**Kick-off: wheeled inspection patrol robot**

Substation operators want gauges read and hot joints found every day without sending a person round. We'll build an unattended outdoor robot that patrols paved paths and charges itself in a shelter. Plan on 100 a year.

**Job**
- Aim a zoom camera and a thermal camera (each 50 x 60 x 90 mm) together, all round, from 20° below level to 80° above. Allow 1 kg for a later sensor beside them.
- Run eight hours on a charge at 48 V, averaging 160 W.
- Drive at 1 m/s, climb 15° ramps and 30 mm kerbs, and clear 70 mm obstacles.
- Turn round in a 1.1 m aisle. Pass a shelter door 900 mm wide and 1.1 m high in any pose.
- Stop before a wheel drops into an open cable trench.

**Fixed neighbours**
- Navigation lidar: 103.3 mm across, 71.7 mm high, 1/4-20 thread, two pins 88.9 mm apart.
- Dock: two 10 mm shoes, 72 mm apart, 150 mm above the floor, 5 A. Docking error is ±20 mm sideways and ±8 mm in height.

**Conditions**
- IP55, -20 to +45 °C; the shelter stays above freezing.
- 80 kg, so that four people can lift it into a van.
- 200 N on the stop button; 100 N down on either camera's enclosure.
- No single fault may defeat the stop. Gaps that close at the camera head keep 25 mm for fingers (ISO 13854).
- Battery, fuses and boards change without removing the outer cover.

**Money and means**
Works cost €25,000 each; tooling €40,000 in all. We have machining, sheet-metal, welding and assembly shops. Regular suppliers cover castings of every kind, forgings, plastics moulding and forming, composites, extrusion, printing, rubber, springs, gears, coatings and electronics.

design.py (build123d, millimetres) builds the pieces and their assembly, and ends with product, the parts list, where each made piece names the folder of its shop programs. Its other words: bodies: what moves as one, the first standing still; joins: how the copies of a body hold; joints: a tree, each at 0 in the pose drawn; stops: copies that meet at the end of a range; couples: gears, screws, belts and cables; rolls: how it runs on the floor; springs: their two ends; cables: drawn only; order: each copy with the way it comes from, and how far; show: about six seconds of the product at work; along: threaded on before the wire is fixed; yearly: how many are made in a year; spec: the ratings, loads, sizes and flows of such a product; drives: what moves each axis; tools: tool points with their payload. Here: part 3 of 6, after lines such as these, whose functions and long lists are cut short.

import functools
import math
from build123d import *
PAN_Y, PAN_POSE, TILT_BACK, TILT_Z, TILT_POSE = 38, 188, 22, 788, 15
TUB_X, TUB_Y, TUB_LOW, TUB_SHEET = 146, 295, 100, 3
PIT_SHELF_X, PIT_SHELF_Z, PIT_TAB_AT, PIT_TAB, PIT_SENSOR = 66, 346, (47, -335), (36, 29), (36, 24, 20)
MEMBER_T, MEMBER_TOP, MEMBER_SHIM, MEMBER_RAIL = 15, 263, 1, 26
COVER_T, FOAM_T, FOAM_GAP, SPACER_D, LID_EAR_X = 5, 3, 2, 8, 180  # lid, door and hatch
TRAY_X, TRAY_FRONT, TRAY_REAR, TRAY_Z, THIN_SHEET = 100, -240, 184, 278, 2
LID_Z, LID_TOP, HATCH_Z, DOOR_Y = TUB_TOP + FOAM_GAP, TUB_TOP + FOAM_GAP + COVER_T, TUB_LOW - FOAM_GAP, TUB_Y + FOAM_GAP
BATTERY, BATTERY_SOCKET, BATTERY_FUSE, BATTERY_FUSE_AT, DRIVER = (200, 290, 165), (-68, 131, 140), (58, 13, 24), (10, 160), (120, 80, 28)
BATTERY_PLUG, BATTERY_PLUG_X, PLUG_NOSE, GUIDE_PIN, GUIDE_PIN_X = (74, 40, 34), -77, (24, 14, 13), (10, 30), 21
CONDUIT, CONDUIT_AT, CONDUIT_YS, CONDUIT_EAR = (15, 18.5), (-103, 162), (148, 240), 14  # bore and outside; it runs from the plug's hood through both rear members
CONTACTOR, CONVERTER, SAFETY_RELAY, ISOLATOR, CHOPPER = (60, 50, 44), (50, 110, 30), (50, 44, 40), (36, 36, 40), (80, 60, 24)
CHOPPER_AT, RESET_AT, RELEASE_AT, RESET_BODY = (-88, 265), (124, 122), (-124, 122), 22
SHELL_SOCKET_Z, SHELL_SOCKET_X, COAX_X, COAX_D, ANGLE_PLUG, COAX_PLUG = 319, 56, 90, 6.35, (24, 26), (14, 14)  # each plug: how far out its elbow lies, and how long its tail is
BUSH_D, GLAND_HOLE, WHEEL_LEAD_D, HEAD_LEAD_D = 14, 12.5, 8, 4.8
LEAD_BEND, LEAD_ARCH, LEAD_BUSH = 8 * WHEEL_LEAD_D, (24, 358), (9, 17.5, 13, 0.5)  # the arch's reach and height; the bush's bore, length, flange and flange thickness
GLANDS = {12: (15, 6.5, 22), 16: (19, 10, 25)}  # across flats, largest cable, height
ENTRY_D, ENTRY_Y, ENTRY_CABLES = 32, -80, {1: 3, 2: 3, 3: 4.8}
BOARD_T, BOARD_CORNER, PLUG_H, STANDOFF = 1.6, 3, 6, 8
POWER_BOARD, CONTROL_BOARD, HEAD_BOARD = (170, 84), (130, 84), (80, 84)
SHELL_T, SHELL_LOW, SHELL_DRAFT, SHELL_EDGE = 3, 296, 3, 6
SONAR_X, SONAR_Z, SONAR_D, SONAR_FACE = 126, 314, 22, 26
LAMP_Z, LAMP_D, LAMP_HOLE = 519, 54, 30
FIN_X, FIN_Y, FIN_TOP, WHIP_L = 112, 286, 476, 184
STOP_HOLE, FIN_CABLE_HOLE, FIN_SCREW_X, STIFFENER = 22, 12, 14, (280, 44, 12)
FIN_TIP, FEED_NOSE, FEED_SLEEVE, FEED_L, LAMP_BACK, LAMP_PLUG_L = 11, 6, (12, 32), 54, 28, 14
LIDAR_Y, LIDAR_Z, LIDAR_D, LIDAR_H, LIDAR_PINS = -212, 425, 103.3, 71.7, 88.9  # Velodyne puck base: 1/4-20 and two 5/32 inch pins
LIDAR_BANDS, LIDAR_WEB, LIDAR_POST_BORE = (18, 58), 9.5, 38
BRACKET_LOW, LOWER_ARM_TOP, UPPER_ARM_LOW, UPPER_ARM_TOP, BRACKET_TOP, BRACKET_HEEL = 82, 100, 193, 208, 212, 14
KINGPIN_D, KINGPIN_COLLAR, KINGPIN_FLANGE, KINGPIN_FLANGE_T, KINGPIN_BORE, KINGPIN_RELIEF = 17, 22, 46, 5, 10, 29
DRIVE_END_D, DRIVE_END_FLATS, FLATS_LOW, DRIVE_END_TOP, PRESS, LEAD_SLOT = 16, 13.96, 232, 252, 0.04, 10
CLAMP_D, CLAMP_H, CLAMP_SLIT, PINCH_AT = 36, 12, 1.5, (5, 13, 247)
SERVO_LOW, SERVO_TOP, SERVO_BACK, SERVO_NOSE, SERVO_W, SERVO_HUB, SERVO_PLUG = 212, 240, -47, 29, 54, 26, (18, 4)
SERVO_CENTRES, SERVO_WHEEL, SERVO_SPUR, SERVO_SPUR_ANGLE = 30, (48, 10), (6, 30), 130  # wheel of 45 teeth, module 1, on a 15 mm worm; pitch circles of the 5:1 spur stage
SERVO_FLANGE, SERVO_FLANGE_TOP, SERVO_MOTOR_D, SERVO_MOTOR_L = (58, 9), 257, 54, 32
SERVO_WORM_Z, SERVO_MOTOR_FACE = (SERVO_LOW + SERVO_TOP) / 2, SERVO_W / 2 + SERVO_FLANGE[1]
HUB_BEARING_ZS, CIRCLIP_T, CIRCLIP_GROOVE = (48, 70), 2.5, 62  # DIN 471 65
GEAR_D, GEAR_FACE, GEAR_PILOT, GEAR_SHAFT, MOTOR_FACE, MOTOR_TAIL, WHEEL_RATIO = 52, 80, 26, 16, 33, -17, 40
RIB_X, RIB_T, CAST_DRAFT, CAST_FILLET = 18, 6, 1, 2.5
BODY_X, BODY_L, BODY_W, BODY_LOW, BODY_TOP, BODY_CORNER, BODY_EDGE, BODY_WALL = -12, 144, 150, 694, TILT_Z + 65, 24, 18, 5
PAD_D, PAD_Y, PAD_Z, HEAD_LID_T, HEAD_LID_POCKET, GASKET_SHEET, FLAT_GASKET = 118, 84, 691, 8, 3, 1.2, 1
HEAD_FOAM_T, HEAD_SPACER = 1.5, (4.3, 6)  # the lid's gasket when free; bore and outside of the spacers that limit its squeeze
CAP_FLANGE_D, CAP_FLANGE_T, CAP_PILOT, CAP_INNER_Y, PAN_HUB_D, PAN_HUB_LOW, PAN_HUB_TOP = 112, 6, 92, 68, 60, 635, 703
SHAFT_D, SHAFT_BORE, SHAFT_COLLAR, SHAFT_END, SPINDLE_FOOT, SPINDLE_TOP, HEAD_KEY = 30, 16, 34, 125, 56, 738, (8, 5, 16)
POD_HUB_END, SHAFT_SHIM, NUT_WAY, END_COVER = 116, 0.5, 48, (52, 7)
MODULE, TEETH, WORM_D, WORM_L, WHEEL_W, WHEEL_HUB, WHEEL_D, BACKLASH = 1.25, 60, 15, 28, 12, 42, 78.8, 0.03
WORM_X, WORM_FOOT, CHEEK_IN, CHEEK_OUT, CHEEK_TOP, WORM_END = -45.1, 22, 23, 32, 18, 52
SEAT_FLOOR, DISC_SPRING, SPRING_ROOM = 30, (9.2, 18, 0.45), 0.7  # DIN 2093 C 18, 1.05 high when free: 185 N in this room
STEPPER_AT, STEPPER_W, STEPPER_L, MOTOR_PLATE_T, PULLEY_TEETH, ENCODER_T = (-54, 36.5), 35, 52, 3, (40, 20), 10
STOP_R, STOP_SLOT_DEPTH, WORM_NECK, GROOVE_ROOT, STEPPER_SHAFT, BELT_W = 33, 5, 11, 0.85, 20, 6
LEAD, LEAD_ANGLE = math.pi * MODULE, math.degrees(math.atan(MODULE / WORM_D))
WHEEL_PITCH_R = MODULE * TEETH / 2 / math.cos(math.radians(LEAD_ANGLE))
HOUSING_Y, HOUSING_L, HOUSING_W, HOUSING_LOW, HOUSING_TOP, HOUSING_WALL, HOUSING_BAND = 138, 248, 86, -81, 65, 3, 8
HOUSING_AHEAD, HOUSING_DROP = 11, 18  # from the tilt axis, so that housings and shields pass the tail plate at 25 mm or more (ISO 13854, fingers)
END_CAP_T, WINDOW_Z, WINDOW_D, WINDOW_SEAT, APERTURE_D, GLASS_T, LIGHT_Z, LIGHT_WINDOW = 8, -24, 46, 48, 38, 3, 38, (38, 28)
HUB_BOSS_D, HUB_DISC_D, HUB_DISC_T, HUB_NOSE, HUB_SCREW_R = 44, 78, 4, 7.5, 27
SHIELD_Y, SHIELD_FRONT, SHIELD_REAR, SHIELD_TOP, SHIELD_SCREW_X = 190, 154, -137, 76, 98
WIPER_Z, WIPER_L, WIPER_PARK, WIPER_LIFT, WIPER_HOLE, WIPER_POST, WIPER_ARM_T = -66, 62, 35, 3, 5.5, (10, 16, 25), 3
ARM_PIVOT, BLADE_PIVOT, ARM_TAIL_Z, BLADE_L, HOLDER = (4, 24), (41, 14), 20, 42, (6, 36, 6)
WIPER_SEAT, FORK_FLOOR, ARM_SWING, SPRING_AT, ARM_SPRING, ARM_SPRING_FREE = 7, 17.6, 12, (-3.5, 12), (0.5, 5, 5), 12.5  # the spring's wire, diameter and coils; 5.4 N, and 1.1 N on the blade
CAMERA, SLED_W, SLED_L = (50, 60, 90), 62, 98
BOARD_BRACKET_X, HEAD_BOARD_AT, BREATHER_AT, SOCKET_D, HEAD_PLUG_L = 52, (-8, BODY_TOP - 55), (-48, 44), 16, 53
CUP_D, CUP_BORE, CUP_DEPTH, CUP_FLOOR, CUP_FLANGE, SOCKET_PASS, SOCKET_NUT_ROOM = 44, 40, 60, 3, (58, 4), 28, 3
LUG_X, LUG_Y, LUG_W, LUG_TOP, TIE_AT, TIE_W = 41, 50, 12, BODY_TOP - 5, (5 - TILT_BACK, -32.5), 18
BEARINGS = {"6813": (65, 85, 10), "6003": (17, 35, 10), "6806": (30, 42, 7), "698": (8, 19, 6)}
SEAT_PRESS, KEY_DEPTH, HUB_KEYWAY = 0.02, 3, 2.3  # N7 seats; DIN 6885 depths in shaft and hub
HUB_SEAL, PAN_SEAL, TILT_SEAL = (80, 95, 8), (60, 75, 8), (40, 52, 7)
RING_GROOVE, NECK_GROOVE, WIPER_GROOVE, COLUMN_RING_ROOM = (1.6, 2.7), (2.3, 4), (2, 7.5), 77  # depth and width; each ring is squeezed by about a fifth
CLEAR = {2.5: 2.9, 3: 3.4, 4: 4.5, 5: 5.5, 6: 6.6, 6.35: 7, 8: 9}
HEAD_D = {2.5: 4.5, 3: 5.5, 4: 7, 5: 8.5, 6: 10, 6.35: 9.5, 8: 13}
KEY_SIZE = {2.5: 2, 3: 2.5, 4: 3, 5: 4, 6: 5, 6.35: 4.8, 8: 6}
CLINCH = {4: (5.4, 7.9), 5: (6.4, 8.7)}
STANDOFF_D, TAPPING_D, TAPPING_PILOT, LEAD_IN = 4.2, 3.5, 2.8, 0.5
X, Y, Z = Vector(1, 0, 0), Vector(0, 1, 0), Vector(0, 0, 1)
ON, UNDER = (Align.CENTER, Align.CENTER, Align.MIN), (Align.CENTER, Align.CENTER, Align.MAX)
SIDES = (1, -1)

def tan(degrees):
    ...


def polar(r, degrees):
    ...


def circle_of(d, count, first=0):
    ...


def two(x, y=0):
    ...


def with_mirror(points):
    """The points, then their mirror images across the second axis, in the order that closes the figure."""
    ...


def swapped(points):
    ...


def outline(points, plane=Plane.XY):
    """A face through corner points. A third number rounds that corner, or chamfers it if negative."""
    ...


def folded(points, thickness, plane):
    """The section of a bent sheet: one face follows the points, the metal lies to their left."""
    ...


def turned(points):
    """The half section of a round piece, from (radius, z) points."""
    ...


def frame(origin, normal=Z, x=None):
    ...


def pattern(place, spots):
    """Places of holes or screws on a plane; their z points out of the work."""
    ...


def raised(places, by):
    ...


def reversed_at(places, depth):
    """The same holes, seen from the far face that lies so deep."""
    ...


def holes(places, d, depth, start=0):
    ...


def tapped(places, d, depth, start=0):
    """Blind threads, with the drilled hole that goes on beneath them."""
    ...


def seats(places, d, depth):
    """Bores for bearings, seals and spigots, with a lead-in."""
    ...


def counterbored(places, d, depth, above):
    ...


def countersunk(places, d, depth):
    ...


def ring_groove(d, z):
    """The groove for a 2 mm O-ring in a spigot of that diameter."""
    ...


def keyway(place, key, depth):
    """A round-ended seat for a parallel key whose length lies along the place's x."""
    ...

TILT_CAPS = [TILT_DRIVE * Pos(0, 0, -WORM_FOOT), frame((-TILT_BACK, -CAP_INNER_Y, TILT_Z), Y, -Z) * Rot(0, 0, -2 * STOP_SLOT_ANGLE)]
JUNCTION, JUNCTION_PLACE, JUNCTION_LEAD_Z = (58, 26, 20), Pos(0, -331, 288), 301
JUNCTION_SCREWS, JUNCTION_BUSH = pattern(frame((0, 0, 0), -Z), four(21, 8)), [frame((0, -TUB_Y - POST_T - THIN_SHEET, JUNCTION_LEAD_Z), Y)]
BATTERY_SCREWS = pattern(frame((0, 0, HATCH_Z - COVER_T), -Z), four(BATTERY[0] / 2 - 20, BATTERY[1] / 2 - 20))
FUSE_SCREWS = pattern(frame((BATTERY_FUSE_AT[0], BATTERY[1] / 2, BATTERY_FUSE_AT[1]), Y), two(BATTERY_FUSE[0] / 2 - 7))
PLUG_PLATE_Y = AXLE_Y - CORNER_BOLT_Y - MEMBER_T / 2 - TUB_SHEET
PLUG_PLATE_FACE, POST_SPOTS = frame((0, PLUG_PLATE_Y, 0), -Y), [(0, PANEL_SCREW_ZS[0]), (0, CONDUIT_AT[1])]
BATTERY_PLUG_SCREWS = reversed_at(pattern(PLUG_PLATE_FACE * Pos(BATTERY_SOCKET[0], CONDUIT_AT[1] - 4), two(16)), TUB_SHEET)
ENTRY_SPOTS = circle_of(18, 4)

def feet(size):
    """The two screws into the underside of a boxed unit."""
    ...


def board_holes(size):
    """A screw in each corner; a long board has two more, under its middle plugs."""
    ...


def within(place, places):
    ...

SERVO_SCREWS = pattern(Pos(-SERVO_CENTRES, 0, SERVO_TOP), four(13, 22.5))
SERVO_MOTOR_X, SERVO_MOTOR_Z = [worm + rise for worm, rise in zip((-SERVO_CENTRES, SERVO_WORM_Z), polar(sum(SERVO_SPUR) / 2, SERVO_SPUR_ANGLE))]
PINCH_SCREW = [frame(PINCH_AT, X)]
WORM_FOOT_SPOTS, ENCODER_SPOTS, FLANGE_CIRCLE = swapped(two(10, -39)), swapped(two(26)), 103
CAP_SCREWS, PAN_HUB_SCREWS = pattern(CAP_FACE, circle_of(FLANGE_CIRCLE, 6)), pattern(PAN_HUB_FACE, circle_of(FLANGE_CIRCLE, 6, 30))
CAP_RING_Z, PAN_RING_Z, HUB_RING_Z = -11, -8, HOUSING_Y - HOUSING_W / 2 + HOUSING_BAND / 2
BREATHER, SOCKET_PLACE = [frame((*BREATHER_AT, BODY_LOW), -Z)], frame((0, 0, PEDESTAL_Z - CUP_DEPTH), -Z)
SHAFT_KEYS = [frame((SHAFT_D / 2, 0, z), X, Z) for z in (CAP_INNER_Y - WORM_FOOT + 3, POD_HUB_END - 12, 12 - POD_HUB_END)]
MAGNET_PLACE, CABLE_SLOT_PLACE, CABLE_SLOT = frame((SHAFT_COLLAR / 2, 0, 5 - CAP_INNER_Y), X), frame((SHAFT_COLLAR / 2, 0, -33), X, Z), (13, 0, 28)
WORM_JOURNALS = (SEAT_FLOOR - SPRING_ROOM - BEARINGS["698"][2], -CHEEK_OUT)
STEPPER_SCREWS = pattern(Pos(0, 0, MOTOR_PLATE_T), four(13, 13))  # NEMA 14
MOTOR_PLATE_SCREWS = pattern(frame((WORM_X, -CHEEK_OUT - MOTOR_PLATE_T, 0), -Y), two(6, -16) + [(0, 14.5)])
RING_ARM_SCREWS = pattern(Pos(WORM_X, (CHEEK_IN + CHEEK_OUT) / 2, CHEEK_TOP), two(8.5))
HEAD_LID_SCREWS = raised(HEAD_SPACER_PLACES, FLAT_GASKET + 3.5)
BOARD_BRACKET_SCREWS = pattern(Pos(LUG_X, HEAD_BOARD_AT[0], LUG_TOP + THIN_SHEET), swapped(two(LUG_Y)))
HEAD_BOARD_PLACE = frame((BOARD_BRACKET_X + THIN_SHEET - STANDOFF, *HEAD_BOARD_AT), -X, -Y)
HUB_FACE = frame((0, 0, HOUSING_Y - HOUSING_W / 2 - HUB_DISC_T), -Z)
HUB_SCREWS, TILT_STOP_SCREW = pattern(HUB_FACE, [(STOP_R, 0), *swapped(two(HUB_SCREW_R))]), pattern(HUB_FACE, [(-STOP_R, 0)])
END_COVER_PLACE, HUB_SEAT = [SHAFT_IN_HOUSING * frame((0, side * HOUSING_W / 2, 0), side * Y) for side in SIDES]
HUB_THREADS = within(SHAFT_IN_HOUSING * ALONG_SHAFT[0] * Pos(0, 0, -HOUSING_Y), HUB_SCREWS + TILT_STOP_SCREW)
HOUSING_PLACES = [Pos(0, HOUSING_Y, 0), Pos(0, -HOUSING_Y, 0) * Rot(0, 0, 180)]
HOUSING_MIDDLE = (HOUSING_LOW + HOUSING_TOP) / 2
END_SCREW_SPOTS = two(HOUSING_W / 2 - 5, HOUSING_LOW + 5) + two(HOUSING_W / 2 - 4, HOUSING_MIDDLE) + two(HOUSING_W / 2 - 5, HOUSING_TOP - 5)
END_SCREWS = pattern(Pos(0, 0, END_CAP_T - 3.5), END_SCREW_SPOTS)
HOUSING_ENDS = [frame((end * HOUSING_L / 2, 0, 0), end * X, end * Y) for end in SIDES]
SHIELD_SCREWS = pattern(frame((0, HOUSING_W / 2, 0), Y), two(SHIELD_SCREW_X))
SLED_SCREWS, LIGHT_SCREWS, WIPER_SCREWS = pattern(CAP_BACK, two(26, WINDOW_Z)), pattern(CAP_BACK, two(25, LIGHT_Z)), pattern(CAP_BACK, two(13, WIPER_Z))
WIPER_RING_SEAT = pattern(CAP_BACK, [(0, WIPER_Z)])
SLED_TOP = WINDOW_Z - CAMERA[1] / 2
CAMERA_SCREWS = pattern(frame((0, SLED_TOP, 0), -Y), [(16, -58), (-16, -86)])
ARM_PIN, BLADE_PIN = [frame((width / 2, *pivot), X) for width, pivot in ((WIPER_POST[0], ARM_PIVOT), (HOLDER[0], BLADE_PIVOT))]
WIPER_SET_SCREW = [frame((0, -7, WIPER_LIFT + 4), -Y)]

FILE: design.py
def body_outside(stock=0):
    """The head's body, with so much stock on its rim and its three pads; the side pads' stock has draft."""
    top, lean = BODY_TOP + stock, tan(CAST_DRAFT)
    pad = [(-TILT_BACK + side * (PAD_D / 2 + lean * (z - TILT_Z)), z, *r) for side, z, r in ((1, TILT_Z - PAD_D / 2, [PAD_D / 2 - 0.5]), (1, top, []), (-1, top, []), (-1, TILT_Z - PAD_D / 2, [PAD_D / 2 - 0.5]))]
    with BuildPart() as body:
        with BuildSketch(Plane.XY.offset(BODY_LOW)):
            with Locations((BODY_X, 0)):
                RectangleRounded(BODY_L, BODY_W, BODY_CORNER)
        extrude(amount=top - BODY_LOW, taper=-CAST_DRAFT)
        fillet(body.edges().group_by(Axis.Z)[0], BODY_EDGE)
        with BuildPart():
            extrude(outline(pad, Plane.XZ), PAD_Y + 2 * stock, both=True)
            extrude(outline(with_mirror([(PAD_Y + stock, BODY_LOW), (PAD_Y + 2 * stock, top)]), Plane.YZ), BODY_L, both=True, mode=Mode.INTERSECT)
        fillet([edge for edge in body.edges(Select.NEW) if edge.center().Z < BODY_TOP], CAST_FILLET)
        with Locations((0, 0, PAD_Z - stock)):
            Cone(CAP_FLANGE_D / 2 + 1 - stock * lean, CAP_FLANGE_D / 2 + 1 + 14 * lean, 14 + stock, align=ON)
        fillet(body.edges(Select.NEW), CAST_FILLET)
    return body.part


def body_room(stock=0):
    floor = BODY_LOW + BODY_WALL + 1
    with BuildPart() as room:
        with BuildSketch(Plane((BODY_X, 0, floor))):
            RectangleRounded(BODY_L - 2 * BODY_WALL, BODY_W - 2 * BODY_WALL, BODY_CORNER - BODY_WALL)
        extrude(amount=BODY_TOP + stock - floor, taper=-CAST_DRAFT)
        fillet(room.edges().group_by(Axis.Z)[0], BODY_EDGE - BODY_WALL)
        lug = [(LUG_X - LUG_W / 2, LUG_TOP, 2), (BODY_L / 2, LUG_TOP), (BODY_L / 2, LUG_TOP - 22), (LUG_X - LUG_W / 2, LUG_TOP - 11, 2)]
        for screw, rim, width in zip(BOARD_BRACKET_SCREWS, (LUG_W / 2, 4), (LUG_W, 3 * LUG_W)):  # two lugs for the board's bracket; the wider one fills a corner
            extrude(outline(lug, Plane.XZ.offset(-screw.position.Y - rim)), width, -Y, mode=Mode.SUBTRACT)
            fillet([edge for edge in room.edges(Select.NEW) if edge.center().Z < LUG_TOP - 1], 2)
    return room.part


def make_head_body():
    with BuildPart() as body:
        add(body_outside())
        add(body_room(), mode=Mode.SUBTRACT)
        seats([frame((0, 0, PAD_Z), -Z)], CAP_PILOT, 12)
        holes(within(Pos(0, 0, PAN_HUB_TOP), PAN_HUB_SCREWS), 4, 12, CAP_FLANGE_T)
        for cap in TILT_CAPS:
            seats(reversed_at([cap], PAD_Y - CAP_INNER_Y), CAP_PILOT, PAD_Y - CAP_INNER_Y)
            holes(within(cap, CAP_SCREWS), 4, PAD_Y - CAP_INNER_Y, CAP_FLANGE_T)
        holes(BREATHER, 4, BODY_WALL + 1)
        tapped(HEAD_LID_SCREWS, 4, 10, HEAD_LID_SCREWS[0].position.Z - BODY_TOP)
        tapped(BOARD_BRACKET_SCREWS, 3, 7, THIN_SHEET)
    return body.part


def head_lid_plan(z):
    end, pad = BODY_L / 2 + tan(CAST_DRAFT) * (BODY_TOP - BODY_LOW), PAD_D / 2 + 4
    halves = [[(side * pad - TILT_BACK, -side * PAD_Y, 10), (BODY_X + side * end, side * (18 - PAD_Y), 25), (BODY_X + side * end, side * (PAD_Y - 18), 25), (side * pad - TILT_BACK, side * PAD_Y, 10)] for side in SIDES]
    return outline(halves[0] + halves[1], Plane.XY.offset(z))


def head_opening(z):
    with BuildSketch(Plane((BODY_X, 0, z))) as opening:
        RectangleRounded(BODY_L - 4, BODY_W - 4, BODY_CORNER - 2)
    return opening.sketch


def make_head_lid():
    with BuildPart() as lid:
        extrude(head_lid_plan(BODY_TOP + FLAT_GASKET), HEAD_LID_T)
        chamfer(lid.edges().group_by(Axis.Z)[-1], 1)
        extrude(head_opening(BODY_TOP + FLAT_GASKET), HEAD_LID_POCKET, mode=Mode.SUBTRACT)
        counterbored(HEAD_LID_SCREWS, 4, 4, 5)
    return lid.part


def make_head_gasket():
    """Closed-cell foam, soft enough for the lid to stay flat between its screws."""
    with BuildPart() as gasket:
        extrude(head_lid_plan(BODY_TOP), HEAD_FOAM_T)
        extrude(head_opening(BODY_TOP), 2, mode=Mode.SUBTRACT)
        holes(HEAD_LID_SCREWS, HEAD_SPACER[1], 6)
    return gasket.part


def make_board_bracket():
    """Hangs by two ears on the body's lugs; the camera leads are tied to its tongue."""
    top, x, middle, ear = LUG_TOP + THIN_SHEET, BOARD_BRACKET_X + THIN_SHEET, HEAD_BOARD_AT[0], LUG_X - LUG_W / 2
    section = [(x, HEAD_BOARD_AT[1] - HEAD_BOARD[1] / 2), (x, top, 2 * THIN_SHEET), (LUG_X, top)]
    with BuildPart() as bracket:
        extrude(folded(section, THIN_SHEET, Plane.XZ.offset(-middle)), HEAD_BOARD[0] / 2, both=True)
        with BuildSketch(Plane.XY.offset(LUG_TOP)):
            with Locations((LUG_X, middle)):
                RectangleRounded(LUG_W, 2 * LUG_Y + LUG_W, 3)
            with Locations(((ear + TIE_AT[0] - 4) / 2, TIE_AT[1])):
                Rectangle(ear - TIE_AT[0] + 4, TIE_W)
            with Locations((TIE_AT[0] - 4, TIE_AT[1])):
                RectangleRounded(4, TIE_W + 3, 1)
        extrude(amount=THIN_SHEET)
        holes(BOARD_BRACKET_SCREWS, CLEAR[3], THIN_SHEET)
        holes(pattern(HEAD_BOARD_PLACE, board_holes(HEAD_BOARD)), STANDOFF_D, STANDOFF)
    return bracket.part


def worm_blank(stock=0):
    """The worm's half section, with so much stock for grinding on its journals."""
    (bore, _, width), tip, neck = BEARINGS["698"], WORM_D / 2 + MODULE, WORM_NECK / 2
    far, near, r = WORM_JOURNALS[0], WORM_JOURNALS[1] + width, bore / 2 + stock
    return turned([(0, -WORM_END), (r, -WORM_END, -0.5 - stock), (r, near), (neck, near), (neck, -WORM_L / 2, 0.8), (tip, -WORM_L / 2, -1), (tip, WORM_L / 2, -1), (neck, WORM_L / 2, 0.8), (neck, far), (r, far), (r, far + width, -0.5 - stock), (0, far + width)])

def make_worm():
    """One start, right hand, hardened, greased. The lead angle is under 5 degrees, so the axis holds without a brake."""
    bore, tip, root, turns = BEARINGS["698"][0], WORM_D / 2 + MODULE, WORM_D / 2 - 1.25 * MODULE, math.ceil(WORM_L / 2 / LEAD)
    mouth = GROOVE_ROOT / 2 + (tip + 0.2 - root) * tan(20)
    groove = turned([(root, -GROOVE_ROOT / 2), (tip + 0.2, -mouth), (tip + 0.2, mouth), (root, GROOVE_ROOT / 2)])
    one_turn = Solid.sweep(groove, Edge.make_helix(LEAD, LEAD, root), is_frenet=True)
    with BuildPart() as worm:
        revolve(worm_blank(), Axis.Z, clean=False)
        for k in range(-turns - 1, turns + 1):
            add(one_turn.moved(Pos(0, 0, k * LEAD)), clean=False, mode=Mode.SUBTRACT)
        with Locations((0, -bore / 2 - 0.5, -WORM_END)):
            Box(bore, 2, WORM_END - CHEEK_OUT - MOTOR_PLATE_T, align=ON, mode=Mode.SUBTRACT)
    return worm.part


def throat_rise(z):
    """How much farther from the worm's axis the pitch line lies in the plane at z; the wheel's teeth are shifted out by as much."""
    return math.hypot(WORM_D / 2, z) - WORM_D / 2


def worm_wheel_gap(z):
    """One tooth space in the plane at z: involute flanks, shifted out with the throat and turned as their helix asks."""
    base, twist, root = WHEEL_PITCH_R * math.cos(math.radians(20)), math.degrees(z * tan(LEAD_ANGLE) / WHEEL_PITCH_R), WHEEL_PITCH_R - 1.25 * MODULE + throat_rise(z)
    involute = lambda r: math.tan(math.acos(base / r)) - math.acos(base / r)
    half = lambda r: 180 / TEETH - math.degrees(math.pi / 2 / TEETH + (throat_rise(z) * tan(20) - BACKLASH / 2) / WHEEL_PITCH_R + involute(WHEEL_PITCH_R) - involute(r))
    radii = [root, (root + WHEEL_D / 2) / 2, WHEEL_D / 2 + 0.1]
    flanks = [[Vector(*polar(r, twist + 180 / TEETH + side * half(r)), z) for r in radii[::side]] for side in SIDES]
    return Face(Wire([edge for flank, after in zip(flanks, flanks[::-1]) for edge in (Edge.make_three_point_arc(*flank), Edge.make_line(flank[-1], after[0]))]))


def worm_wheel_blank():
    """The wheel's half section: a hub, and a rim with a throat round the worm."""
    low, rim, throat = ENCODER_T - WORM_FOOT, WHEEL_D / 2, WHEEL_PITCH_R + MODULE
    with BuildSketch(Plane.XZ) as section:
        add(outline([(SHAFT_D / 2, low), (WHEEL_HUB / 2, low, -0.5), (WHEEL_HUB / 2, -WHEEL_W / 2), (rim, -WHEEL_W / 2), (rim, WHEEL_W / 2), (SHAFT_D / 2, WHEEL_W / 2)]))
        with Locations((throat + WORM_D / 2, 0)):
            Circle(WORM_D / 2, mode=Mode.SUBTRACT)
    return section.sketch.face()


def make_worm_wheel():
    """A stock gear with a hobbed throat, so that the worm bears along a line: about 165 MPa at 6 N m."""
    gap = Solid.make_loft([worm_wheel_gap(k * (WHEEL_W / 6 + 0.05)).outer_wire() for k in range(-3, 4)])
    with BuildPart() as wheel:
        revolve(worm_wheel_blank(), Axis.Z)
        with PolarLocations(0, TEETH):
            add(gap, clean=False, mode=Mode.SUBTRACT)
        with Locations((SHAFT_D / 2, 0, 0)):
            Box(2 * HUB_KEYWAY, HEAD_KEY[0], 40, mode=Mode.SUBTRACT)
    return wheel.part


def make_worm_bracket():
    """Two cheeks with the worm's bearings in line; a disc spring behind the far one takes out the end play, and the play of its two screws sets the mesh. The origin is the middle of the worm wheel."""
    bore, seat, _ = BEARINGS["698"]
    section = with_mirror([(CHEEK_OUT, -WORM_FOOT), (CHEEK_OUT, CHEEK_TOP), (CHEEK_IN, CHEEK_TOP), (CHEEK_IN, 9 - WORM_FOOT, 4.5)])
    drive_side = [frame((WORM_X, -CHEEK_OUT, 0), -Y)]
    with BuildPart() as bracket:
        extrude(outline(section, Plane.YZ.offset(WORM_X)), 12.5, both=True)
        seats(drive_side, seat, CHEEK_OUT + SEAT_FLOOR)
        holes(drive_side, bore, 2 * CHEEK_OUT)
        holes(pattern(frame((0, 0, -WORM_FOOT), -Z), WORM_FOOT_SPOTS), 4, 9)
        tapped(MOTOR_PLATE_SCREWS, 3, 6, MOTOR_PLATE_T)
        tapped(RING_ARM_SCREWS, 3, 6)
    return bracket.part


def make_motor_plate():
    """Holds the worm's outer bearing in; its slots set the belt. It leans the pan motor away from the tilt shaft and, turned over, the tilt motor away from the lid."""
    x, z, half = *STEPPER_AT, STEPPER_W / 2 + 0.5
    shape = [(WORM_X - 12, -WORM_FOOT + 1, 3), (WORM_X + 12, -WORM_FOOT + 1, 3), (WORM_X + 12, z - half, 10), (x + half, z + half + 1, 6), (x - half, z + half + 1, 3), (x - half, z - half, 3), (WORM_X - 12, z - half - 14, 5)]
    with BuildPart() as plate:
        with BuildSketch(Plane.XZ.offset(CHEEK_OUT)):
            add(outline(shape))
            with Locations((WORM_X, 0)):
                Circle(BEARINGS["698"][1] / 2 - 2, mode=Mode.SUBTRACT)
            with Locations(STEPPER_AT):
                SlotCenterToCenter(2, 22.5, 90, mode=Mode.SUBTRACT)
                with Locations(*[screw.position for screw in raised(STEPPER_SCREWS, -MOTOR_PLATE_T)]):
                    SlotCenterToCenter(2, CLEAR[3], 90, mode=Mode.SUBTRACT)
        extrude(amount=MOTOR_PLATE_T)
        holes(MOTOR_PLATE_SCREWS, CLEAR[3], MOTOR_PLATE_T)
    return plate.part


def make_slip_ring_arm():
    """Turns the slip ring's rotor with the head."""
    y = RING_ARM_SCREWS[0].position.Y
    with BuildPart() as arm:
        with BuildSketch(Plane.XY.offset(CHEEK_TOP)):
            add(outline([(WORM_X - 13, y - 5, 2), (WORM_X + 19, y - 5, 4), (-7, -7, 3), (8, -7, 3), (8, 6, 3), (WORM_X + 23, y + 5, 4), (WORM_X - 13, y + 5, 2)]))
            RectangleRounded(7.6, 5.3, 0.5, mode=Mode.SUBTRACT)
        extrude(amount=THIN_SHEET)
        holes(RING_ARM_SCREWS, CLEAR[3], THIN_SHEET, -THIN_SHEET)
    return arm.part


def make_tilt_shaft():
    """A nut on each end clamps housing hub, spacer and bearing to the collar; on the drive side also the encoder's rotor and the worm wheel."""
    r, collar_end = SHAFT_D / 2, CAP_INNER_Y - WORM_FOOT - WHEEL_W / 2
    profile = [(SHAFT_BORE / 2, -SHAFT_END, -1), (r, -SHAFT_END, -1), (r, SHAFT_SHIM - CAP_INNER_Y), (SHAFT_COLLAR / 2, SHAFT_SHIM - CAP_INNER_Y), (SHAFT_COLLAR / 2, collar_end), (r, collar_end), (r, SHAFT_END, -1), (SHAFT_BORE / 2, SHAFT_END, -1)]
    with BuildPart() as shaft:
        revolve(turned(profile), Axis.Z)
        for place in SHAFT_KEYS:
            keyway(place, HEAD_KEY, KEY_DEPTH)
        keyway(CABLE_SLOT_PLACE, CABLE_SLOT, SHAFT_COLLAR / 2 - 2)  # the camera cables go in here
        holes([MAGNET_PLACE], 6, 3.5)
    return shaft.part


def make_shaft_spacer():
    """Between a tilt bearing's inner ring and the nose of the housing's hub."""
    low, top = CAP_INNER_Y + BEARINGS["6806"][2], HUB_FACE.position.Z - HUB_NOSE
    with BuildPart() as spacer:
        revolve(turned([(SHAFT_D / 2 + 0.05, low), (SHAFT_COLLAR / 2, low), (SHAFT_COLLAR / 2 + 1, low + 1), (SHAFT_COLLAR / 2 + 1, top), (SHAFT_D / 2 + 0.05, top)]), Axis.Z)
    return spacer.part


def make_housing_hub():
    """The tilt seal runs on its nose, so the keyway opens behind the seal."""
    face, wall, r, nose = HUB_FACE.position.Z, HOUSING_Y - HOUSING_W / 2, (HUB_BOSS_D - 0.06) / 2, TILT_SEAL[0] / 2
    low = face - HUB_NOSE
    with BuildPart() as hub:
        revolve(turned([(SHAFT_D / 2, low, -0.5), (nose, low, -0.8), (nose, face), (HUB_DISC_D / 2, face, -0.4), (HUB_DISC_D / 2, wall), (r, wall), (r, POD_HUB_END, -0.8), (SHAFT_D / 2, POD_HUB_END)]), Axis.Z)
        ring_groove(HUB_BOSS_D, HUB_RING_Z)
        with Locations((SHAFT_D / 2, 0, low)):
            Box(2 * HUB_KEYWAY, HEAD_KEY[0], POD_HUB_END, align=ON, mode=Mode.SUBTRACT)
        countersunk(HUB_SCREWS, 4, HUB_DISC_T)
        holes(TILT_STOP_SCREW, CLEAR[4], HUB_DISC_T)
    return hub.part


def housing_section():
    """Outside and inside of the extruded tube. A band in each side wall takes screws."""
    y, wall, band = HOUSING_W / 2, HOUSING_WALL, HOUSING_BAND
    outside = with_mirror([(y, HOUSING_LOW, 5), (y, HOUSING_TOP, 5)])
    inside = with_mirror([(y - wall - 11, HOUSING_LOW + wall, 2), (y - wall, HOUSING_LOW + wall + 11, 2), (y - wall, HOUSING_DROP - 34, 2), (y - band, HOUSING_DROP - 30, 2), (y - band, HOUSING_TOP - 2 * wall + band - 11, 2), (y - wall - 11, HOUSING_TOP - wall, 2)])
    return outside, inside


def make_camera_housing():
    outside, inside = housing_section()
    with BuildPart() as housing:
        extrude(outline(outside, Plane.YZ), HOUSING_L / 2, both=True)
        extrude(outline(inside, Plane.YZ), HOUSING_L / 2, both=True, mode=Mode.SUBTRACT)
        seats([HUB_SEAT], HUB_BOSS_D, HOUSING_BAND)
        holes(HUB_THREADS, 4, HOUSING_BAND, HUB_DISC_T)
        holes(SHIELD_SCREWS, 4, HOUSING_BAND)
        seats([END_COVER_PLACE], *END_COVER)  # behind the shield; the shaft's nut and its socket go in here
        holes([END_COVER_PLACE], NUT_WAY, HOUSING_BAND)
        tapped([screw for end in HOUSING_ENDS for screw in pattern(end, END_SCREW_SPOTS)], 3, 8)
    return housing.part


def make_zoom_camera_housing():
    with BuildPart() as housing:
        add(make_camera_housing())
        mirror(about=Plane.YZ, mode=Mode.REPLACE)
    return housing.part


def end_cap():
    with BuildPart() as cap:
        with BuildSketch():
            with Locations((0, HOUSING_MIDDLE)):
                RectangleRounded(HOUSING_W + 2, HOUSING_TOP - HOUSING_LOW + 2, 6)
        extrude(amount=END_CAP_T)
        chamfer(cap.edges().group_by(Axis.Z)[-1], 1)
        counterbored(END_SCREWS, 3, END_CAP_T, 3.5)
    return cap.part


def make_rear_cap():
    return end_cap()


def make_thermal_cap():
    front = [Pos(0, WINDOW_Z, END_CAP_T)]
    with BuildPart() as cap:
        add(end_cap())
        holes(front, WINDOW_SEAT, GLASS_T)
        holes(front, APERTURE_D, END_CAP_T)
        tapped(SLED_SCREWS, 3, 5)
    return cap.part


def make_zoom_cap():
    with BuildPart() as cap:
        add(make_thermal_cap())
        for grow, depth in ((2, GLASS_T), (-8, END_CAP_T)):
            with BuildSketch(Plane((0, LIGHT_Z, END_CAP_T))):
                RectangleRounded(LIGHT_WINDOW[0] + grow, LIGHT_WINDOW[1] + grow, 8 + grow / 2)
            extrude(amount=-depth, mode=Mode.SUBTRACT)
        holes([Pos(0, WIPER_Z, END_CAP_T)], WIPER_HOLE, END_CAP_T)
        holes(WIPER_RING_SEAT, WIPER_GROOVE[1], WIPER_GROOVE[0])
        tapped(LIGHT_SCREWS + WIPER_SCREWS, 3, 5)
    return cap.part


def make_cap_gasket():
    outside, inside = housing_section()
    with BuildPart() as gasket:
        extrude(outline(outside), GASKET_SHEET)
        extrude(outline(inside), 2, mode=Mode.SUBTRACT)
        holes(pattern(Pos(0, 0, 2), END_SCREW_SPOTS), CLEAR[3], 2)
    return gasket.part


def make_camera_sled():
    section = [(WINDOW_Z + 28, 0), (SLED_TOP - THIN_SHEET, 0, 2 * THIN_SHEET), (SLED_TOP - THIN_SHEET, -SLED_L)]
    with BuildPart() as sled:
        extrude(folded(section, THIN_SHEET, Plane.YZ), SLED_W / 2, both=True)
        holes([Pos(0, WINDOW_Z, 0)], APERTURE_D + 2, THIN_SHEET)
        holes(SLED_SCREWS, CLEAR[3], THIN_SHEET, -THIN_SHEET)
        holes(CAMERA_SCREWS, CLEAR[3], THIN_SHEET, -THIN_SHEET)
    return sled.part


def make_left_shield():
    section = [(SHIELD_Y, HOUSING_LOW), (SHIELD_Y, SHIELD_TOP, 2 * THIN_SHEET), (HOUSING_Y - HOUSING_W / 2, SHIELD_TOP)]
    with BuildPart() as shield:
        extrude(folded(section, THIN_SHEET, Plane.YZ.offset(SHIELD_REAR)), SHIELD_FRONT - SHIELD_REAR)
        holes(within(HOUSING_PLACES[0], SHIELD_SCREWS), CLEAR[4], 20, -20)
    return shield.part


def make_right_shield():
    with BuildPart() as shield:
        add(make_left_shield())
        mirror(about=Plane.XZ, mode=Mode.REPLACE)
    return shield.part


def make_wiper_post():
    """Sits on the motor's shaft. The arm rocks in its fork, and a spring in the pocket lifts the arm's tail."""
    width, length, height = WIPER_POST
    with BuildPart() as post:
        with BuildSketch(Plane.XY.offset(WIPER_LIFT)):
            RectangleRounded(width, length, 2)
        extrude(amount=height)
        with Locations((0, 0, FORK_FLOOR)):
            Box(WIPER_ARM_T + 0.2, length, height, align=ON, mode=Mode.SUBTRACT)
        holes([frame((0, 0, WIPER_LIFT), -Z)], 5, WIPER_SEAT + 0.5)
        holes([Pos(0, SPRING_AT[0], WIPER_LIFT + height)], ARM_SPRING[1] + 0.5, WIPER_LIFT + height - SPRING_AT[1])
        holes([ARM_PIN], 2, width)
        holes(WIPER_SET_SCREW, 3, length / 2, -1)
    return post.part


def make_wiper_arm():
    tail, top, (tip, pin) = -WIPER_POST[1] / 2, WIPER_LIFT + WIPER_POST[2], BLADE_PIVOT
    shape = [(tail, ARM_TAIL_Z), (10, ARM_TAIL_Z, 5), (tip - 6, pin - 3, 5), (tip + 5, pin - 3, 1), (tip + 5, pin + 3, 2), (tip - 1, pin + 4, 5), (8, top, 5), (tail, top - 2, 2)]
    with BuildPart() as arm:
        extrude(outline(shape, Plane.YZ), WIPER_ARM_T / 2, both=True)
        holes([ARM_PIN, BLADE_PIN], 2.1, WIPER_POST[0])
    return arm.part


def make_wiper_spring():
    wire, outside, _ = ARM_SPRING
    return make_ring(outside - 2 * wire, outside, ARM_TAIL_Z - SPRING_AT[1])


# ---------------------------------------------------------------- bought parts
def shank(d, length):
    return [(0, -length), (d / 2, -length, -0.1 * d), (d / 2, 0)]


def socket(size, top, depth):
    with BuildSketch(Plane.XY.offset(top)) as hexagon:
        RegularPolygon(size / 2, 6, major_radius=False)
    extrude(hexagon.sketch, -depth, mode=Mode.SUBTRACT)


def make_cap_screw(d, length):
    with BuildPart() as screw:
        revolve(turned([*shank(d, length), (HEAD_D[d] / 2, 0), (HEAD_D[d] / 2, d, -0.1 * d), (0, d)]), Axis.Z)
        socket(KEY_SIZE[d], d, 0.55 * d)
    return screw.part


def make_button_screw(d, length):
    with BuildPart() as screw:
        revolve(turned([*shank(d, length), (0.95 * d, 0), (0.95 * d, 0.1 * d), (0.75 * d, 0.36 * d), (0.4 * d, 0.55 * d), (0, 0.55 * d)]), Axis.Z)
        socket(KEY_SIZE[d] * 0.8, 0.55 * d, 0.35 * d)
    return screw.part


def make_countersunk_screw(d, length):
    with BuildPart() as screw:
        revolve(turned([*shank(d, length)[:2], (d / 2, -0.62 * d), (1.12 * d, 0), (0, 0)]), Axis.Z)
        socket(KEY_SIZE[d] * 0.8, 0, 0.44 * d)
    return screw.part


def make_set_screw(d, length):
    with BuildPart() as screw:
        revolve(turned([*shank(d, length), (0, 0)]), Axis.Z)
        socket(d / 2, 0, 0.5 * d)
    return screw.part


def make_hex_bolt(d, length):
    with BuildPart() as bolt:
        revolve(turned([*shank(d, length), (0, 0)]), Axis.Z)
        with BuildSketch():
            RegularPolygon(HEAD_D[d] / 2, 6, major_radius=False)
        extrude(amount=4)
    return bolt.part


def make_tapping_screw(d, length):
    with BuildPart() as screw:
        revolve(turned([(0, -length), (0.35, -length), (d / 2, 2.8 - length), (d / 2, 0), (3.3, 0), (3.3, 2.9, -1.1), (0, 2.9)]), Axis.Z)
        socket(2.5, 2.9, 1.5)
    return screw.part


def make_nut(d, flats, height):
    with BuildPart() as nut:
        with BuildSketch():
            RegularPolygon(flats / 2, 6, major_radius=False)
            Circle(d / 2, mode=Mode.SUBTRACT)
        extrude(amount=height)
    return nut.part


def make_lock_nut(d, flats, height, collar):
    with BuildPart() as nut:
        add(make_nut(d, flats, height))
        revolve(turned([(d / 2, height), (0.47 * flats, height), (0.4 * flats, collar), (d / 2, collar)]), Axis.Z)
    return nut.part


def make_ring(bore, outside, height, low=0):
    with BuildPart() as ring:
        revolve(turned([(bore / 2, low), (outside / 2, low), (outside / 2, low + height), (bore / 2, low + height)]), Axis.Z)
    return ring.part


def make_dowel(d, length, lead=0.1):
    with BuildPart() as dowel:
        revolve(turned([(0, 0), (d / 2, 0, -lead * d), (d / 2, length, -lead * d), (0, length)]), Axis.Z)
    return dowel.part


def make_weld_stud(d, length):
    with BuildPart() as stud:
        revolve(turned([(0, 0), (d / 2, 0), (d / 2, length, -0.12 * d), (0, length)]), Axis.Z)
    return stud.part


def make_clinch_nut(d):
    shank_d, body_d = CLINCH[d]
    with BuildPart() as nut:
        revolve(turned([(d / 2, -0.9), (shank_d / 2, -0.9), (shank_d / 2, 0), (body_d / 2, 0), (body_d / 2, 2), (d / 2, 2)]), Axis.Z)
    return nut.part


def make_key(key):
    """DIN 6885 parallel key; z = 0 is the skin of its shaft."""
    with BuildPart() as bar:
        with BuildSketch(Plane.XY.offset(-KEY_DEPTH)):
            SlotOverall(key[2], key[0])
        extrude(amount=key[1])
    return bar.part


def make_inner_ring(size):
    bore, outside, width = BEARINGS[size]
    return make_ring(bore, bore + 0.32 * (outside - bore), width)


def make_outer_ring(size):
    """The outer ring with the balls and both seals, which lie 0.3 below its faces."""
    bore, outside, width = BEARINGS[size]
    seal, lip = (bore + 0.32 * (outside - bore)) / 2 + 0.2, outside / 2 - 0.16 * (outside - bore)
    with BuildPart() as ring:
        revolve(turned([(seal, 0.3), (lip, 0.3), (lip, 0), (outside / 2, 0), (outside / 2, width), (lip, width), (lip, width - 0.3), (seal, width - 0.3)]), Axis.Z)
    return ring.part


def make_lip_seal(size):
    """DIN 3760 shaft seal; its open side faces +z."""
    r, outer, width = size[0] / 2, size[1] / 2, size[2]
    with BuildPart() as seal:
        revolve(turned([(r + 1, 0), (outer, 0), (outer, width), (outer - 1.5, width), (outer - 1.5, 1.5), (r + 2.2, 1.5), (r + 2.2, width - 1.5), (r - 0.2, width - 2.5), (r + 1, width - 4)]), Axis.Z)
    return seal.part


def make_circlip():
    with BuildPart() as clip:
        add(make_ring(CIRCLIP_GROOVE, CIRCLIP_GROOVE + 9, CIRCLIP_T))
        with Locations((CIRCLIP_GROOVE / 2, 0, 0)):
            Box(16, 5, 10, mode=Mode.SUBTRACT)
    return clip.part


def make_gland(d):
    flats, way, height = GLANDS[d]
    with BuildPart() as gland:
        revolve(turned([(way / 2, -8), (d / 2, -8), (d / 2, 5.5), (0.56 * flats, 5.5), (0.56 * flats, height - 5), (0.4 * flats, height), (way / 2, height)]), Axis.Z)
        add(make_nut(d, flats, 3.5))
    return gland.part


def make_cable_bush(sheet):
    with BuildPart() as bush:
        revolve(turned([(4.5, 0.2 - sheet), (BUSH_D / 2, 0.2 - sheet, -0.4), (BUSH_D / 2, 0), (BUSH_D / 2 + 1.5, 0), (BUSH_D / 2 + 1.5, 1.5, 1), (4.5, 1.5, 1)]), Axis.Z)
    return bush.part


def make_lead_bush():
    bore, length, flange, thickness = LEAD_BUSH
    with BuildPart() as bush:
        revolve(turned([(bore / 2, thickness - length), (KINGPIN_BORE / 2, thickness - length, -0.2), (KINGPIN_BORE / 2, 0, -0.4), (flange / 2, 0), (flange / 2, thickness), (bore / 2, thickness, 1)]), Axis.Z)
    return bush.part


def make_sealing_washer(d):
    return make_ring(d, d + 4.5, GASKET_SHEET)


def make_vent():
    with BuildPart() as vent:
        revolve(turned([(0, -8), (6, -8), (6, 0), (8.5, 0), (8.5, 7, 2), (0, 7)]), Axis.Z)
    return vent.part


def make_cable_entry():
    """Its membranes are pierced where a cable passes, and close on it."""
    with BuildPart() as entry:
        revolve(turned([(0, -COVER_T - 2), (ENTRY_D / 2 + 1.2, -COVER_T - 2, -1), (ENTRY_D / 2 + 1.2, -COVER_T), (ENTRY_D / 2, -COVER_T), (ENTRY_D / 2, 0), (ENTRY_D / 2 + 4, 0), (ENTRY_D / 2 + 4, 3, 1), (0, 3)]), Axis.Z)
        for way, d in ENTRY_CABLES.items():
            holes([Pos(*ENTRY_SPOTS[way], 3)], d, COVER_T + 5)
    return entry.part


def make_slot_grommet():
    width, _, length = CABLE_SLOT
    with BuildPart() as grommet:
        with BuildSketch():
            SlotOverall(length + 0.2, width + 0.2)
            SlotOverall(length - 2, width - 2, mode=Mode.SUBTRACT)
        extrude(amount=(SHAFT_BORE - SHAFT_COLLAR) / 2)
    return grommet.part


def make_cable_tie():
    with BuildPart() as tie:
        with BuildSketch(Plane.YZ):
            with Locations((0, -1)):
                RectangleRounded(TIE_W + 2, THIN_SHEET + 6, 1)
                Rectangle(TIE_W, THIN_SHEET + 4, mode=Mode.SUBTRACT)
        extrude(amount=1.25, both=True)
    return tie.part


def make_end_cover():
    r, width = END_COVER[0] / 2 + 0.1, END_COVER[1]
    with BuildPart() as cover:
        revolve(turned([(0, 0), (r, 0, -0.5), (r, -width, -0.8), (r - 2, -width), (r - 2, -1.5), (0, -1.5)]), Axis.Z)
    return cover.part


def make_disc_spring():
    bore, outside, thickness = DISC_SPRING
    with BuildPart() as spring:
        revolve(turned([(outside / 2, 0), (outside / 2, thickness), (bore / 2, SPRING_ROOM), (bore / 2, SPRING_ROOM - thickness)]), Axis.Z)
    return spring.part


def make_o_ring(bore, cord):
    with BuildPart() as ring:
        Torus((bore + cord) / 2, cord / 2)
    return ring.part


def make_shell_sleeve():
    """As long as wing and deck are thick, so that its screw tightens on metal."""
    with BuildPart() as sleeve:
        revolve(turned([(2.6, -2 * SHELL_T), (4, -2 * SHELL_T, -0.3), (4, 0), (7.5, 0), (7.5, 1), (2.6, 1)]), Axis.Z)
    return sleeve.part


def make_buffer(height):
    with BuildPart() as buffer:
        Cone(5, 6, height, align=UNDER)
    return buffer.part


def make_panel_socket():
    with BuildPart() as socket_body:
        revolve(turned([*shank(SOCKET_D, 10), (0, 0)]), Axis.Z)
        with BuildSketch():
            RegularPolygon(10, 6, major_radius=False)
        extrude(amount=3)
        Cylinder(6, 13, align=ON)
    return socket_body.part


def make_head_socket():
    """Its flange and solder cups lie inside the cup; z = 0 is the outside of the cup's floor."""
    with BuildPart() as socket_body:
        revolve(turned([(0, -10), (SOCKET_D / 2, -10), (SOCKET_D / 2, SOCKET_NUT_ROOM + 3, -0.8), (6, SOCKET_NUT_ROOM + 3), (6, SOCKET_NUT_ROOM + 13), (0, SOCKET_NUT_ROOM + 13)]), Axis.Z)
        with BuildSketch(Plane.XY.offset(-CUP_FLOOR)):
            RegularPolygon(10, 6, major_radius=False)
        extrude(amount=-3)
    return socket_body.part


def make_head_plug():
    with BuildPart() as plug_body:
        revolve(turned([(6, 4), (10, 4, -1), (10, HEAD_PLUG_L - 12, 3), (7, HEAD_PLUG_L), (0, HEAD_PLUG_L), (0, 13), (6, 13)]), Axis.Z)
    return plug_body.part


def make_angle_plug(thread, nut, size):
    """A screwed plug with an elbow; its lead leaves along -y."""
    elbow, tail = size
    with BuildPart() as plug_body:
        revolve(turned([(thread / 2, 4), (nut / 2, 4), (nut / 2, elbow + nut / 2 - 1, 1), (0, elbow + nut / 2 - 1), (0, min(13, elbow - 4)), (thread / 2, min(13, elbow - 4))]), Axis.Z)
        with Locations(frame((0, 0, elbow), -Y)):
            Cylinder(nut / 2 - 1.5, tail, align=ON)
    return plug_body.part


def make_socket_cap():
    with BuildPart() as cap:
        revolve(turned([(6, 4), (7.5, 4), (7.5, 16, -1), (0, 16), (0, 13), (6, 13)]), Axis.Z)
    return cap.part


def make_coax_socket():
    """Its flange lies inside the wall; z = 0 is the wall's outside."""
    with BuildPart() as socket_body:
        revolve(turned([(0, -9), (COAX_D / 2, -9), (COAX_D / 2, -TUB_SHEET - 2), (5.5, -TUB_SHEET - 2), (5.5, -TUB_SHEET), (COAX_D / 2, -TUB_SHEET), (COAX_D / 2, 10), (0, 10)]), Axis.Z)
    return socket_body.part


def make_reset_button():
    with BuildPart() as button:
        revolve(turned([*shank(SOCKET_D, RESET_BODY), (10.5, 0), (10.5, 2.5, -1), (6, 2.5), (6, 4, 0.5), (0, 4)]), Axis.Z)
    return button.part


def make_junction_box():
    with BuildPart() as junction:
        with BuildSketch():
            RectangleRounded(*JUNCTION[:2], 3)
        extrude(amount=JUNCTION[2])
        holes(JUNCTION_SCREWS, 3, 8)
    return junction.part


def make_unit(size, fins=0):
    """A boxed electrical unit with two tapped holes in its base, and cooling fins if it needs them."""
    with BuildPart() as unit:
        with BuildSketch():
            RectangleRounded(*size[:2], 3)
        extrude(amount=size[2])
        if fins:
            with Locations((0, 0, size[2])), GridLocations(size[0] / (fins + 1), 0, fins, 1):
                Box(size[0] / (fins + 1) - 3, size[1], 6, align=UNDER, mode=Mode.SUBTRACT)
        holes(feet(size), 4, 10)
    return unit.part


def make_pit_sensor():
    with BuildPart() as sensor:
        add(make_unit(PIT_SENSOR))
        holes(pattern(frame((0, PIT_SENSOR[1] / 2, PIT_SENSOR[2] / 2), Y), two(6)), 9, 1)
    return sensor.part


def make_battery():
    """Its touch-proof socket faces up from a ledge in one corner, and mates as the pack is raised."""
    with BuildPart() as battery:
        with BuildSketch(Plane.XY.offset(HATCH_Z)):
            RectangleRounded(*BATTERY[:2], 8)
        extrude(amount=BATTERY[2])
        fillet(battery.edges().group_by(Axis.Z)[-1], 4)
        with Locations(BATTERY_SOCKET):
            Box(BATTERY_PLUG[0] - 6, BATTERY_PLUG[1] - 8, BATTERY[2], align=ON, mode=Mode.SUBTRACT)
            Box(PLUG_NOSE[0] + 0.4, PLUG_NOSE[1] + 0.4, PLUG_NOSE[2], align=UNDER, mode=Mode.SUBTRACT)
        seats(pattern(Pos(BATTERY_SOCKET), two(GUIDE_PIN_X)), GUIDE_PIN[0] + 0.4, GUIDE_PIN[1])
        with Locations((BATTERY_FUSE_AT[0], (BATTERY[1] - BATTERY_FUSE[1]) / 2, BATTERY_FUSE_AT[1])):
            Box(BATTERY_FUSE[0] + 1, BATTERY_FUSE[1], BATTERY_FUSE[2] + 1, mode=Mode.SUBTRACT)
        holes(FUSE_SCREWS, 4, 9, BATTERY_FUSE[1])
        with Locations(*[(side * BATTERY[0] / 2, 0, HATCH_Z + BATTERY[2] - 45) for side in SIDES]):
            Box(40, 110, 32, mode=Mode.SUBTRACT)  # a grip in each side
        holes(BATTERY_SCREWS, 5, 14, COVER_T)
    return battery.part


def make_battery_fuse():
    """A bolted fuse under its cover, between the cells and the socket."""
    with BuildPart() as fuse:
        with Locations((BATTERY_FUSE_AT[0], (BATTERY[1] - BATTERY_FUSE[1]) / 2, BATTERY_FUSE_AT[1])):
            Box(*BATTERY_FUSE)
        countersunk(FUSE_SCREWS, 4, BATTERY_FUSE[1])
    return fuse.part


def make_battery_plug():
    """The floor's opening leads the pack to within 3 mm; the pins' points gather 4, and the insert floats 2 in its hood."""
    (x, y, ledge), (pin, length) = BATTERY_SOCKET, GUIDE_PIN
    with BuildPart() as plug_body:
        with Locations((BATTERY_PLUG_X, PLUG_PLATE_Y - BATTERY_PLUG[1] / 2, ledge + 1)):
            Box(*BATTERY_PLUG, align=ON)
        with Locations((x, y, ledge + 1)):
            Box(*PLUG_NOSE, align=UNDER)
        with Locations(*pattern(Pos(x, y, ledge + 1 + pin - length), two(GUIDE_PIN_X))):
            Cylinder(pin / 2, length - pin, align=ON)
            Cone(1, pin / 2, pin, align=UNDER)
        holes(pattern(PLUG_PLATE_FACE, [CONDUIT_AT]), CONDUIT[1], PLUG_PLATE_Y - CONDUIT_YS[0], CONDUIT_YS[0] - PLUG_PLATE_Y)
        holes(BATTERY_PLUG_SCREWS, 4, 10, TUB_SHEET)
    return plug_body.part


def make_rubber_mount():
    height = TRAY_Z - MEMBER_TOP
    with BuildPart() as mount:
        revolve(turned([*shank(5, 10), (7.5, 0), (7.5, height), (2.5, height), (2.5, height + 10, -0.5), (0, height + 10)]), Axis.Z)
    return mount.part


def make_panel_nut(d):
    return make_nut(d, d + 6, 4)


def make_isolator():
    """The body lies inside the wall, at +z; the key's barrel goes out through it."""
    with BuildPart() as isolator:
        Box(*ISOLATOR, align=ON)
        Cylinder(STOP_HOLE / 2, 16, align=UNDER)
        Box(20, 6, 30, align=UNDER)
    return isolator.part


def make_stop_button():
    with BuildPart() as button:
        revolve(turned([(0, -28), (10, -28), (10, -12), (STOP_HOLE / 2, -12), (STOP_HOLE / 2, 0), (15, 0), (15, 9), (9, 9), (9, 15), (20, 15), (20, 27, 8), (0, 27)]), Axis.Z)
    return button.part


def make_lamp_base():
    with BuildPart() as base:
        revolve(turned([(0, -LAMP_BACK), (LAMP_HOLE / 2, -LAMP_BACK), (LAMP_HOLE / 2, 0), (LAMP_D / 2, 0), (LAMP_D / 2, 10), (LAMP_D / 2 - 3, 10), (LAMP_D / 2 - 3, 5), (0, 5)]), Axis.Z)
    return base.part


def make_lamp_plug():
    with BuildPart() as plug_body:
        revolve(turned([(0, -LAMP_BACK - LAMP_PLUG_L), (5, -LAMP_BACK - LAMP_PLUG_L, 2), (5, -LAMP_BACK), (0, -LAMP_BACK)]), Axis.Z)
    return plug_body.part


def make_lamp_lens():
    with BuildPart() as lens:
        revolve(turned([(0, 5), (LAMP_D / 2 - 3, 5), (LAMP_D / 2 - 3, 10), (LAMP_D / 2 - 0.5, 10), (LAMP_D / 2 - 0.5, 19, 7), (8, 24, 40), (0, 24)]), Axis.Z)
    return lens.part

def make_sonar():
    with BuildPart() as sonar:
        revolve(turned([(0, -20), (SONAR_D / 2, -20, -1), (SONAR_D / 2, 0), (SONAR_FACE / 2, 0), (SONAR_FACE / 2 - 2, 2), (6.5, 2), (6.5, 1.2), (5.5, 1.2), (5.5, 2), (0, 2)]), Axis.Z)
    return sonar.part


def make_whip():
    with BuildPart() as whip:
        revolve(turned([*shank(4, 8), (4.5, 0), (4.5, 1), (3, 4), (1, 8), (1, 34), (2.5, 36), (2.5, 50), (1, 52), (1, WHIP_L - 5), (2, WHIP_L - 5), (2, WHIP_L, 1.5), (0, WHIP_L)]), Axis.Z)
    return whip.part


def make_antenna_feed():
    """The whip is the upper half of a dipole and this sleeve the lower, so it needs no ground plane. The lead screws onto the SMA socket below."""
    r, length = FEED_SLEEVE[0] / 2, FIN_TIP + FEED_SLEEVE[1]
    with BuildPart() as feed:
        revolve(turned([(0, -FEED_L), (4, -FEED_L), (4, -length), (r, -length), (r, -FIN_TIP), (FEED_NOSE / 2, -FIN_TIP), (FEED_NOSE / 2, -0.5), (0, -0.5)]), Axis.Z)
        holes([Pos()], 4, 10)
    return feed.part


def make_lidar_base():
    with BuildPart() as base:
        revolve(turned([(0, 0), (LIDAR_D / 2, 0, -1), (LIDAR_D / 2, LIDAR_BANDS[0]), (0, LIDAR_BANDS[0])]), Axis.Z)
        holes([frame((0, 0, 0), -Z)], 6.35, 8)
        holes(pattern(frame((0, 0, 0), -Z), two(LIDAR_PINS / 2)), 4.1, 5.6)
    return base.part


def make_lidar_window():
    with BuildPart() as window:
        revolve(turned([(0, LIDAR_BANDS[0]), (LIDAR_D / 2 - 0.5, LIDAR_BANDS[0]), (LIDAR_D / 2 - 0.5, LIDAR_BANDS[1]), (0, LIDAR_BANDS[1])]), Axis.Z)
    return window.part


def make_lidar_cap():
    with BuildPart() as cap:
        revolve(turned([(0, LIDAR_BANDS[1]), (LIDAR_D / 2, LIDAR_BANDS[1]), (LIDAR_D / 2, LIDAR_H, 2), (0, LIDAR_H)]), Axis.Z)
    return cap.part


def servo_worm_end(hand):
    return frame((-SERVO_CENTRES, -hand * SERVO_W / 2, SERVO_WORM_Z), -hand * Y)


def make_servo_case(hand):
    """The red worm case; its motor flange holds the spur stage, and the motor points along +y if hand is 1. The four screws pass beside worm and wheel.
    At 225:1 and 40% efficiency, 12 N m take 0.13 N m from the motor, and 90 degrees a second 3400 rpm."""
    (width, thickness), low, plate = SERVO_FLANGE, UPPER_ARM_TOP + 0.5, frame((-SERVO_CENTRES, hand * SERVO_W / 2, SERVO_FLANGE_TOP - 5), -hand * Y)
    with BuildPart() as case:
        with BuildSketch(Plane(((SERVO_BACK + SERVO_NOSE) / 2, 0, SERVO_LOW))):
            RectangleRounded(SERVO_NOSE - SERVO_BACK, SERVO_W, 2)
        extrude(amount=SERVO_TOP - SERVO_LOW)
        extrude(outline(swapped(with_mirror([(SERVO_W / 2 - 1, SERVO_BACK + 1), (SERVO_W / 2 - 1, 18, -18)])), Plane.XY.offset(UPPER_ARM_TOP)), SERVO_LOW - UPPER_ARM_TOP)
        with Locations((-SERVO_CENTRES, hand * (SERVO_W + thickness) / 2, low)):
            Box(width, thickness, SERVO_FLANGE_TOP - low, align=ON)
        holes([Pos(0, 0, SERVO_TOP)], SERVO_HUB + 0.2, SERVO_TOP - UPPER_ARM_TOP)
        with Locations((0, 0, SERVO_WORM_Z)):
            Cylinder(SERVO_WHEEL[0] / 2 + 0.5, SERVO_WHEEL[1] + 1, mode=Mode.SUBTRACT)
        holes([servo_worm_end(hand)], SERVO_PLUG[0], SERVO_W + 2)
        for (x, z), pitch in zip(((SERVO_MOTOR_X, SERVO_MOTOR_Z), (-SERVO_CENTRES, SERVO_WORM_Z)), SERVO_SPUR):
            holes([frame((x, hand * SERVO_MOTOR_FACE, z), hand * Y)], pitch + 2, thickness - 3, 1.5)
        holes(pattern(plate, two(width / 2 - 5)), 4, 3)
        holes(SERVO_SCREWS, CLEAR[4], SERVO_TOP - UPPER_ARM_TOP)
    return case.part


def make_servo_plug():
    """Closes the worm's bore and sets its bearings; a pin spanner turns it."""
    with BuildPart() as plug_body:
        Cylinder(SERVO_PLUG[0] / 2, SERVO_PLUG[1], align=UNDER)
        holes(pattern(Pos(), circle_of(10, 2, 45)), 2.5, 2)
    return plug_body.part


def make_servo_motor():
    with BuildPart() as motor:
        revolve(turned([(0, 0), (SERVO_MOTOR_D / 2, 0, -1), (SERVO_MOTOR_D / 2, SERVO_MOTOR_L, 3), (0, SERVO_MOTOR_L)]), Axis.Z)
        holes([Pos(0, 0, SERVO_MOTOR_L)], 9, 2)
    return motor.part


def make_servo_output():
    """The hollow output with its worm wheel, whose teeth aren't drawn. A knock on the tyre slips the wheel's friction hub; the encoder, on the output, keeps its zero.
    One jaw of the clamping hub is cut free, and a screw across the slit draws it onto the kingpin's flats."""
    hub = SERVO_TOP + 0.5
    with BuildPart() as output:
        add(make_ring(DRIVE_END_D + 0.04, SERVO_HUB, hub - SERVO_LOW - 0.5, SERVO_LOW + 0.5))
        add(make_ring(SERVO_HUB, *SERVO_WHEEL, SERVO_WORM_Z - SERVO_WHEEL[1] / 2))
        with BuildSketch(Plane.XY.offset(hub)):
            Circle(CLAMP_D / 2)
            with BuildSketch(mode=Mode.SUBTRACT):
                Circle(DRIVE_END_D / 2 + 0.02)
                Rectangle(round(DRIVE_END_FLATS), CLAMP_D, mode=Mode.INTERSECT)
        extrude(amount=CLAMP_H)
        with Locations((0, CLAMP_D / 2, hub)):
            Box(CLAMP_SLIT, CLAMP_D, CLAMP_H, align=ON, mode=Mode.SUBTRACT)
        with Locations((CLAMP_D / 2, CLAMP_D / 2 - DRIVE_END_D / 4, hub)):
            Box(CLAMP_D, CLAMP_D, 1, align=ON, mode=Mode.SUBTRACT)
        holes(PINCH_SCREW, 5, CLAMP_D)
        holes(PINCH_SCREW, CLEAR[5], PINCH_AT[0])
        holes(PINCH_SCREW, 9, CLAMP_D, -CLAMP_D)
    return output.part


def make_wheel_motor_stator():
    with BuildPart() as stator:
        revolve(turned([(4.1, MOTOR_TAIL), (GEAR_D / 2, MOTOR_TAIL, -1), (GEAR_D / 2, MOTOR_FACE), (4.1, MOTOR_FACE), (4.1, MOTOR_FACE - 6), (16, MOTOR_FACE - 6), (16, MOTOR_TAIL + 5), (4.1, MOTOR_TAIL + 5)]), Axis.Z)
        with Locations(frame((0, GEAR_D / 2 - 1, 0), Y)):
            Cylinder(WHEEL_LEAD_D / 2 + 0.5, 3.5, align=ON)  # the lead's outlet
    return stator.part
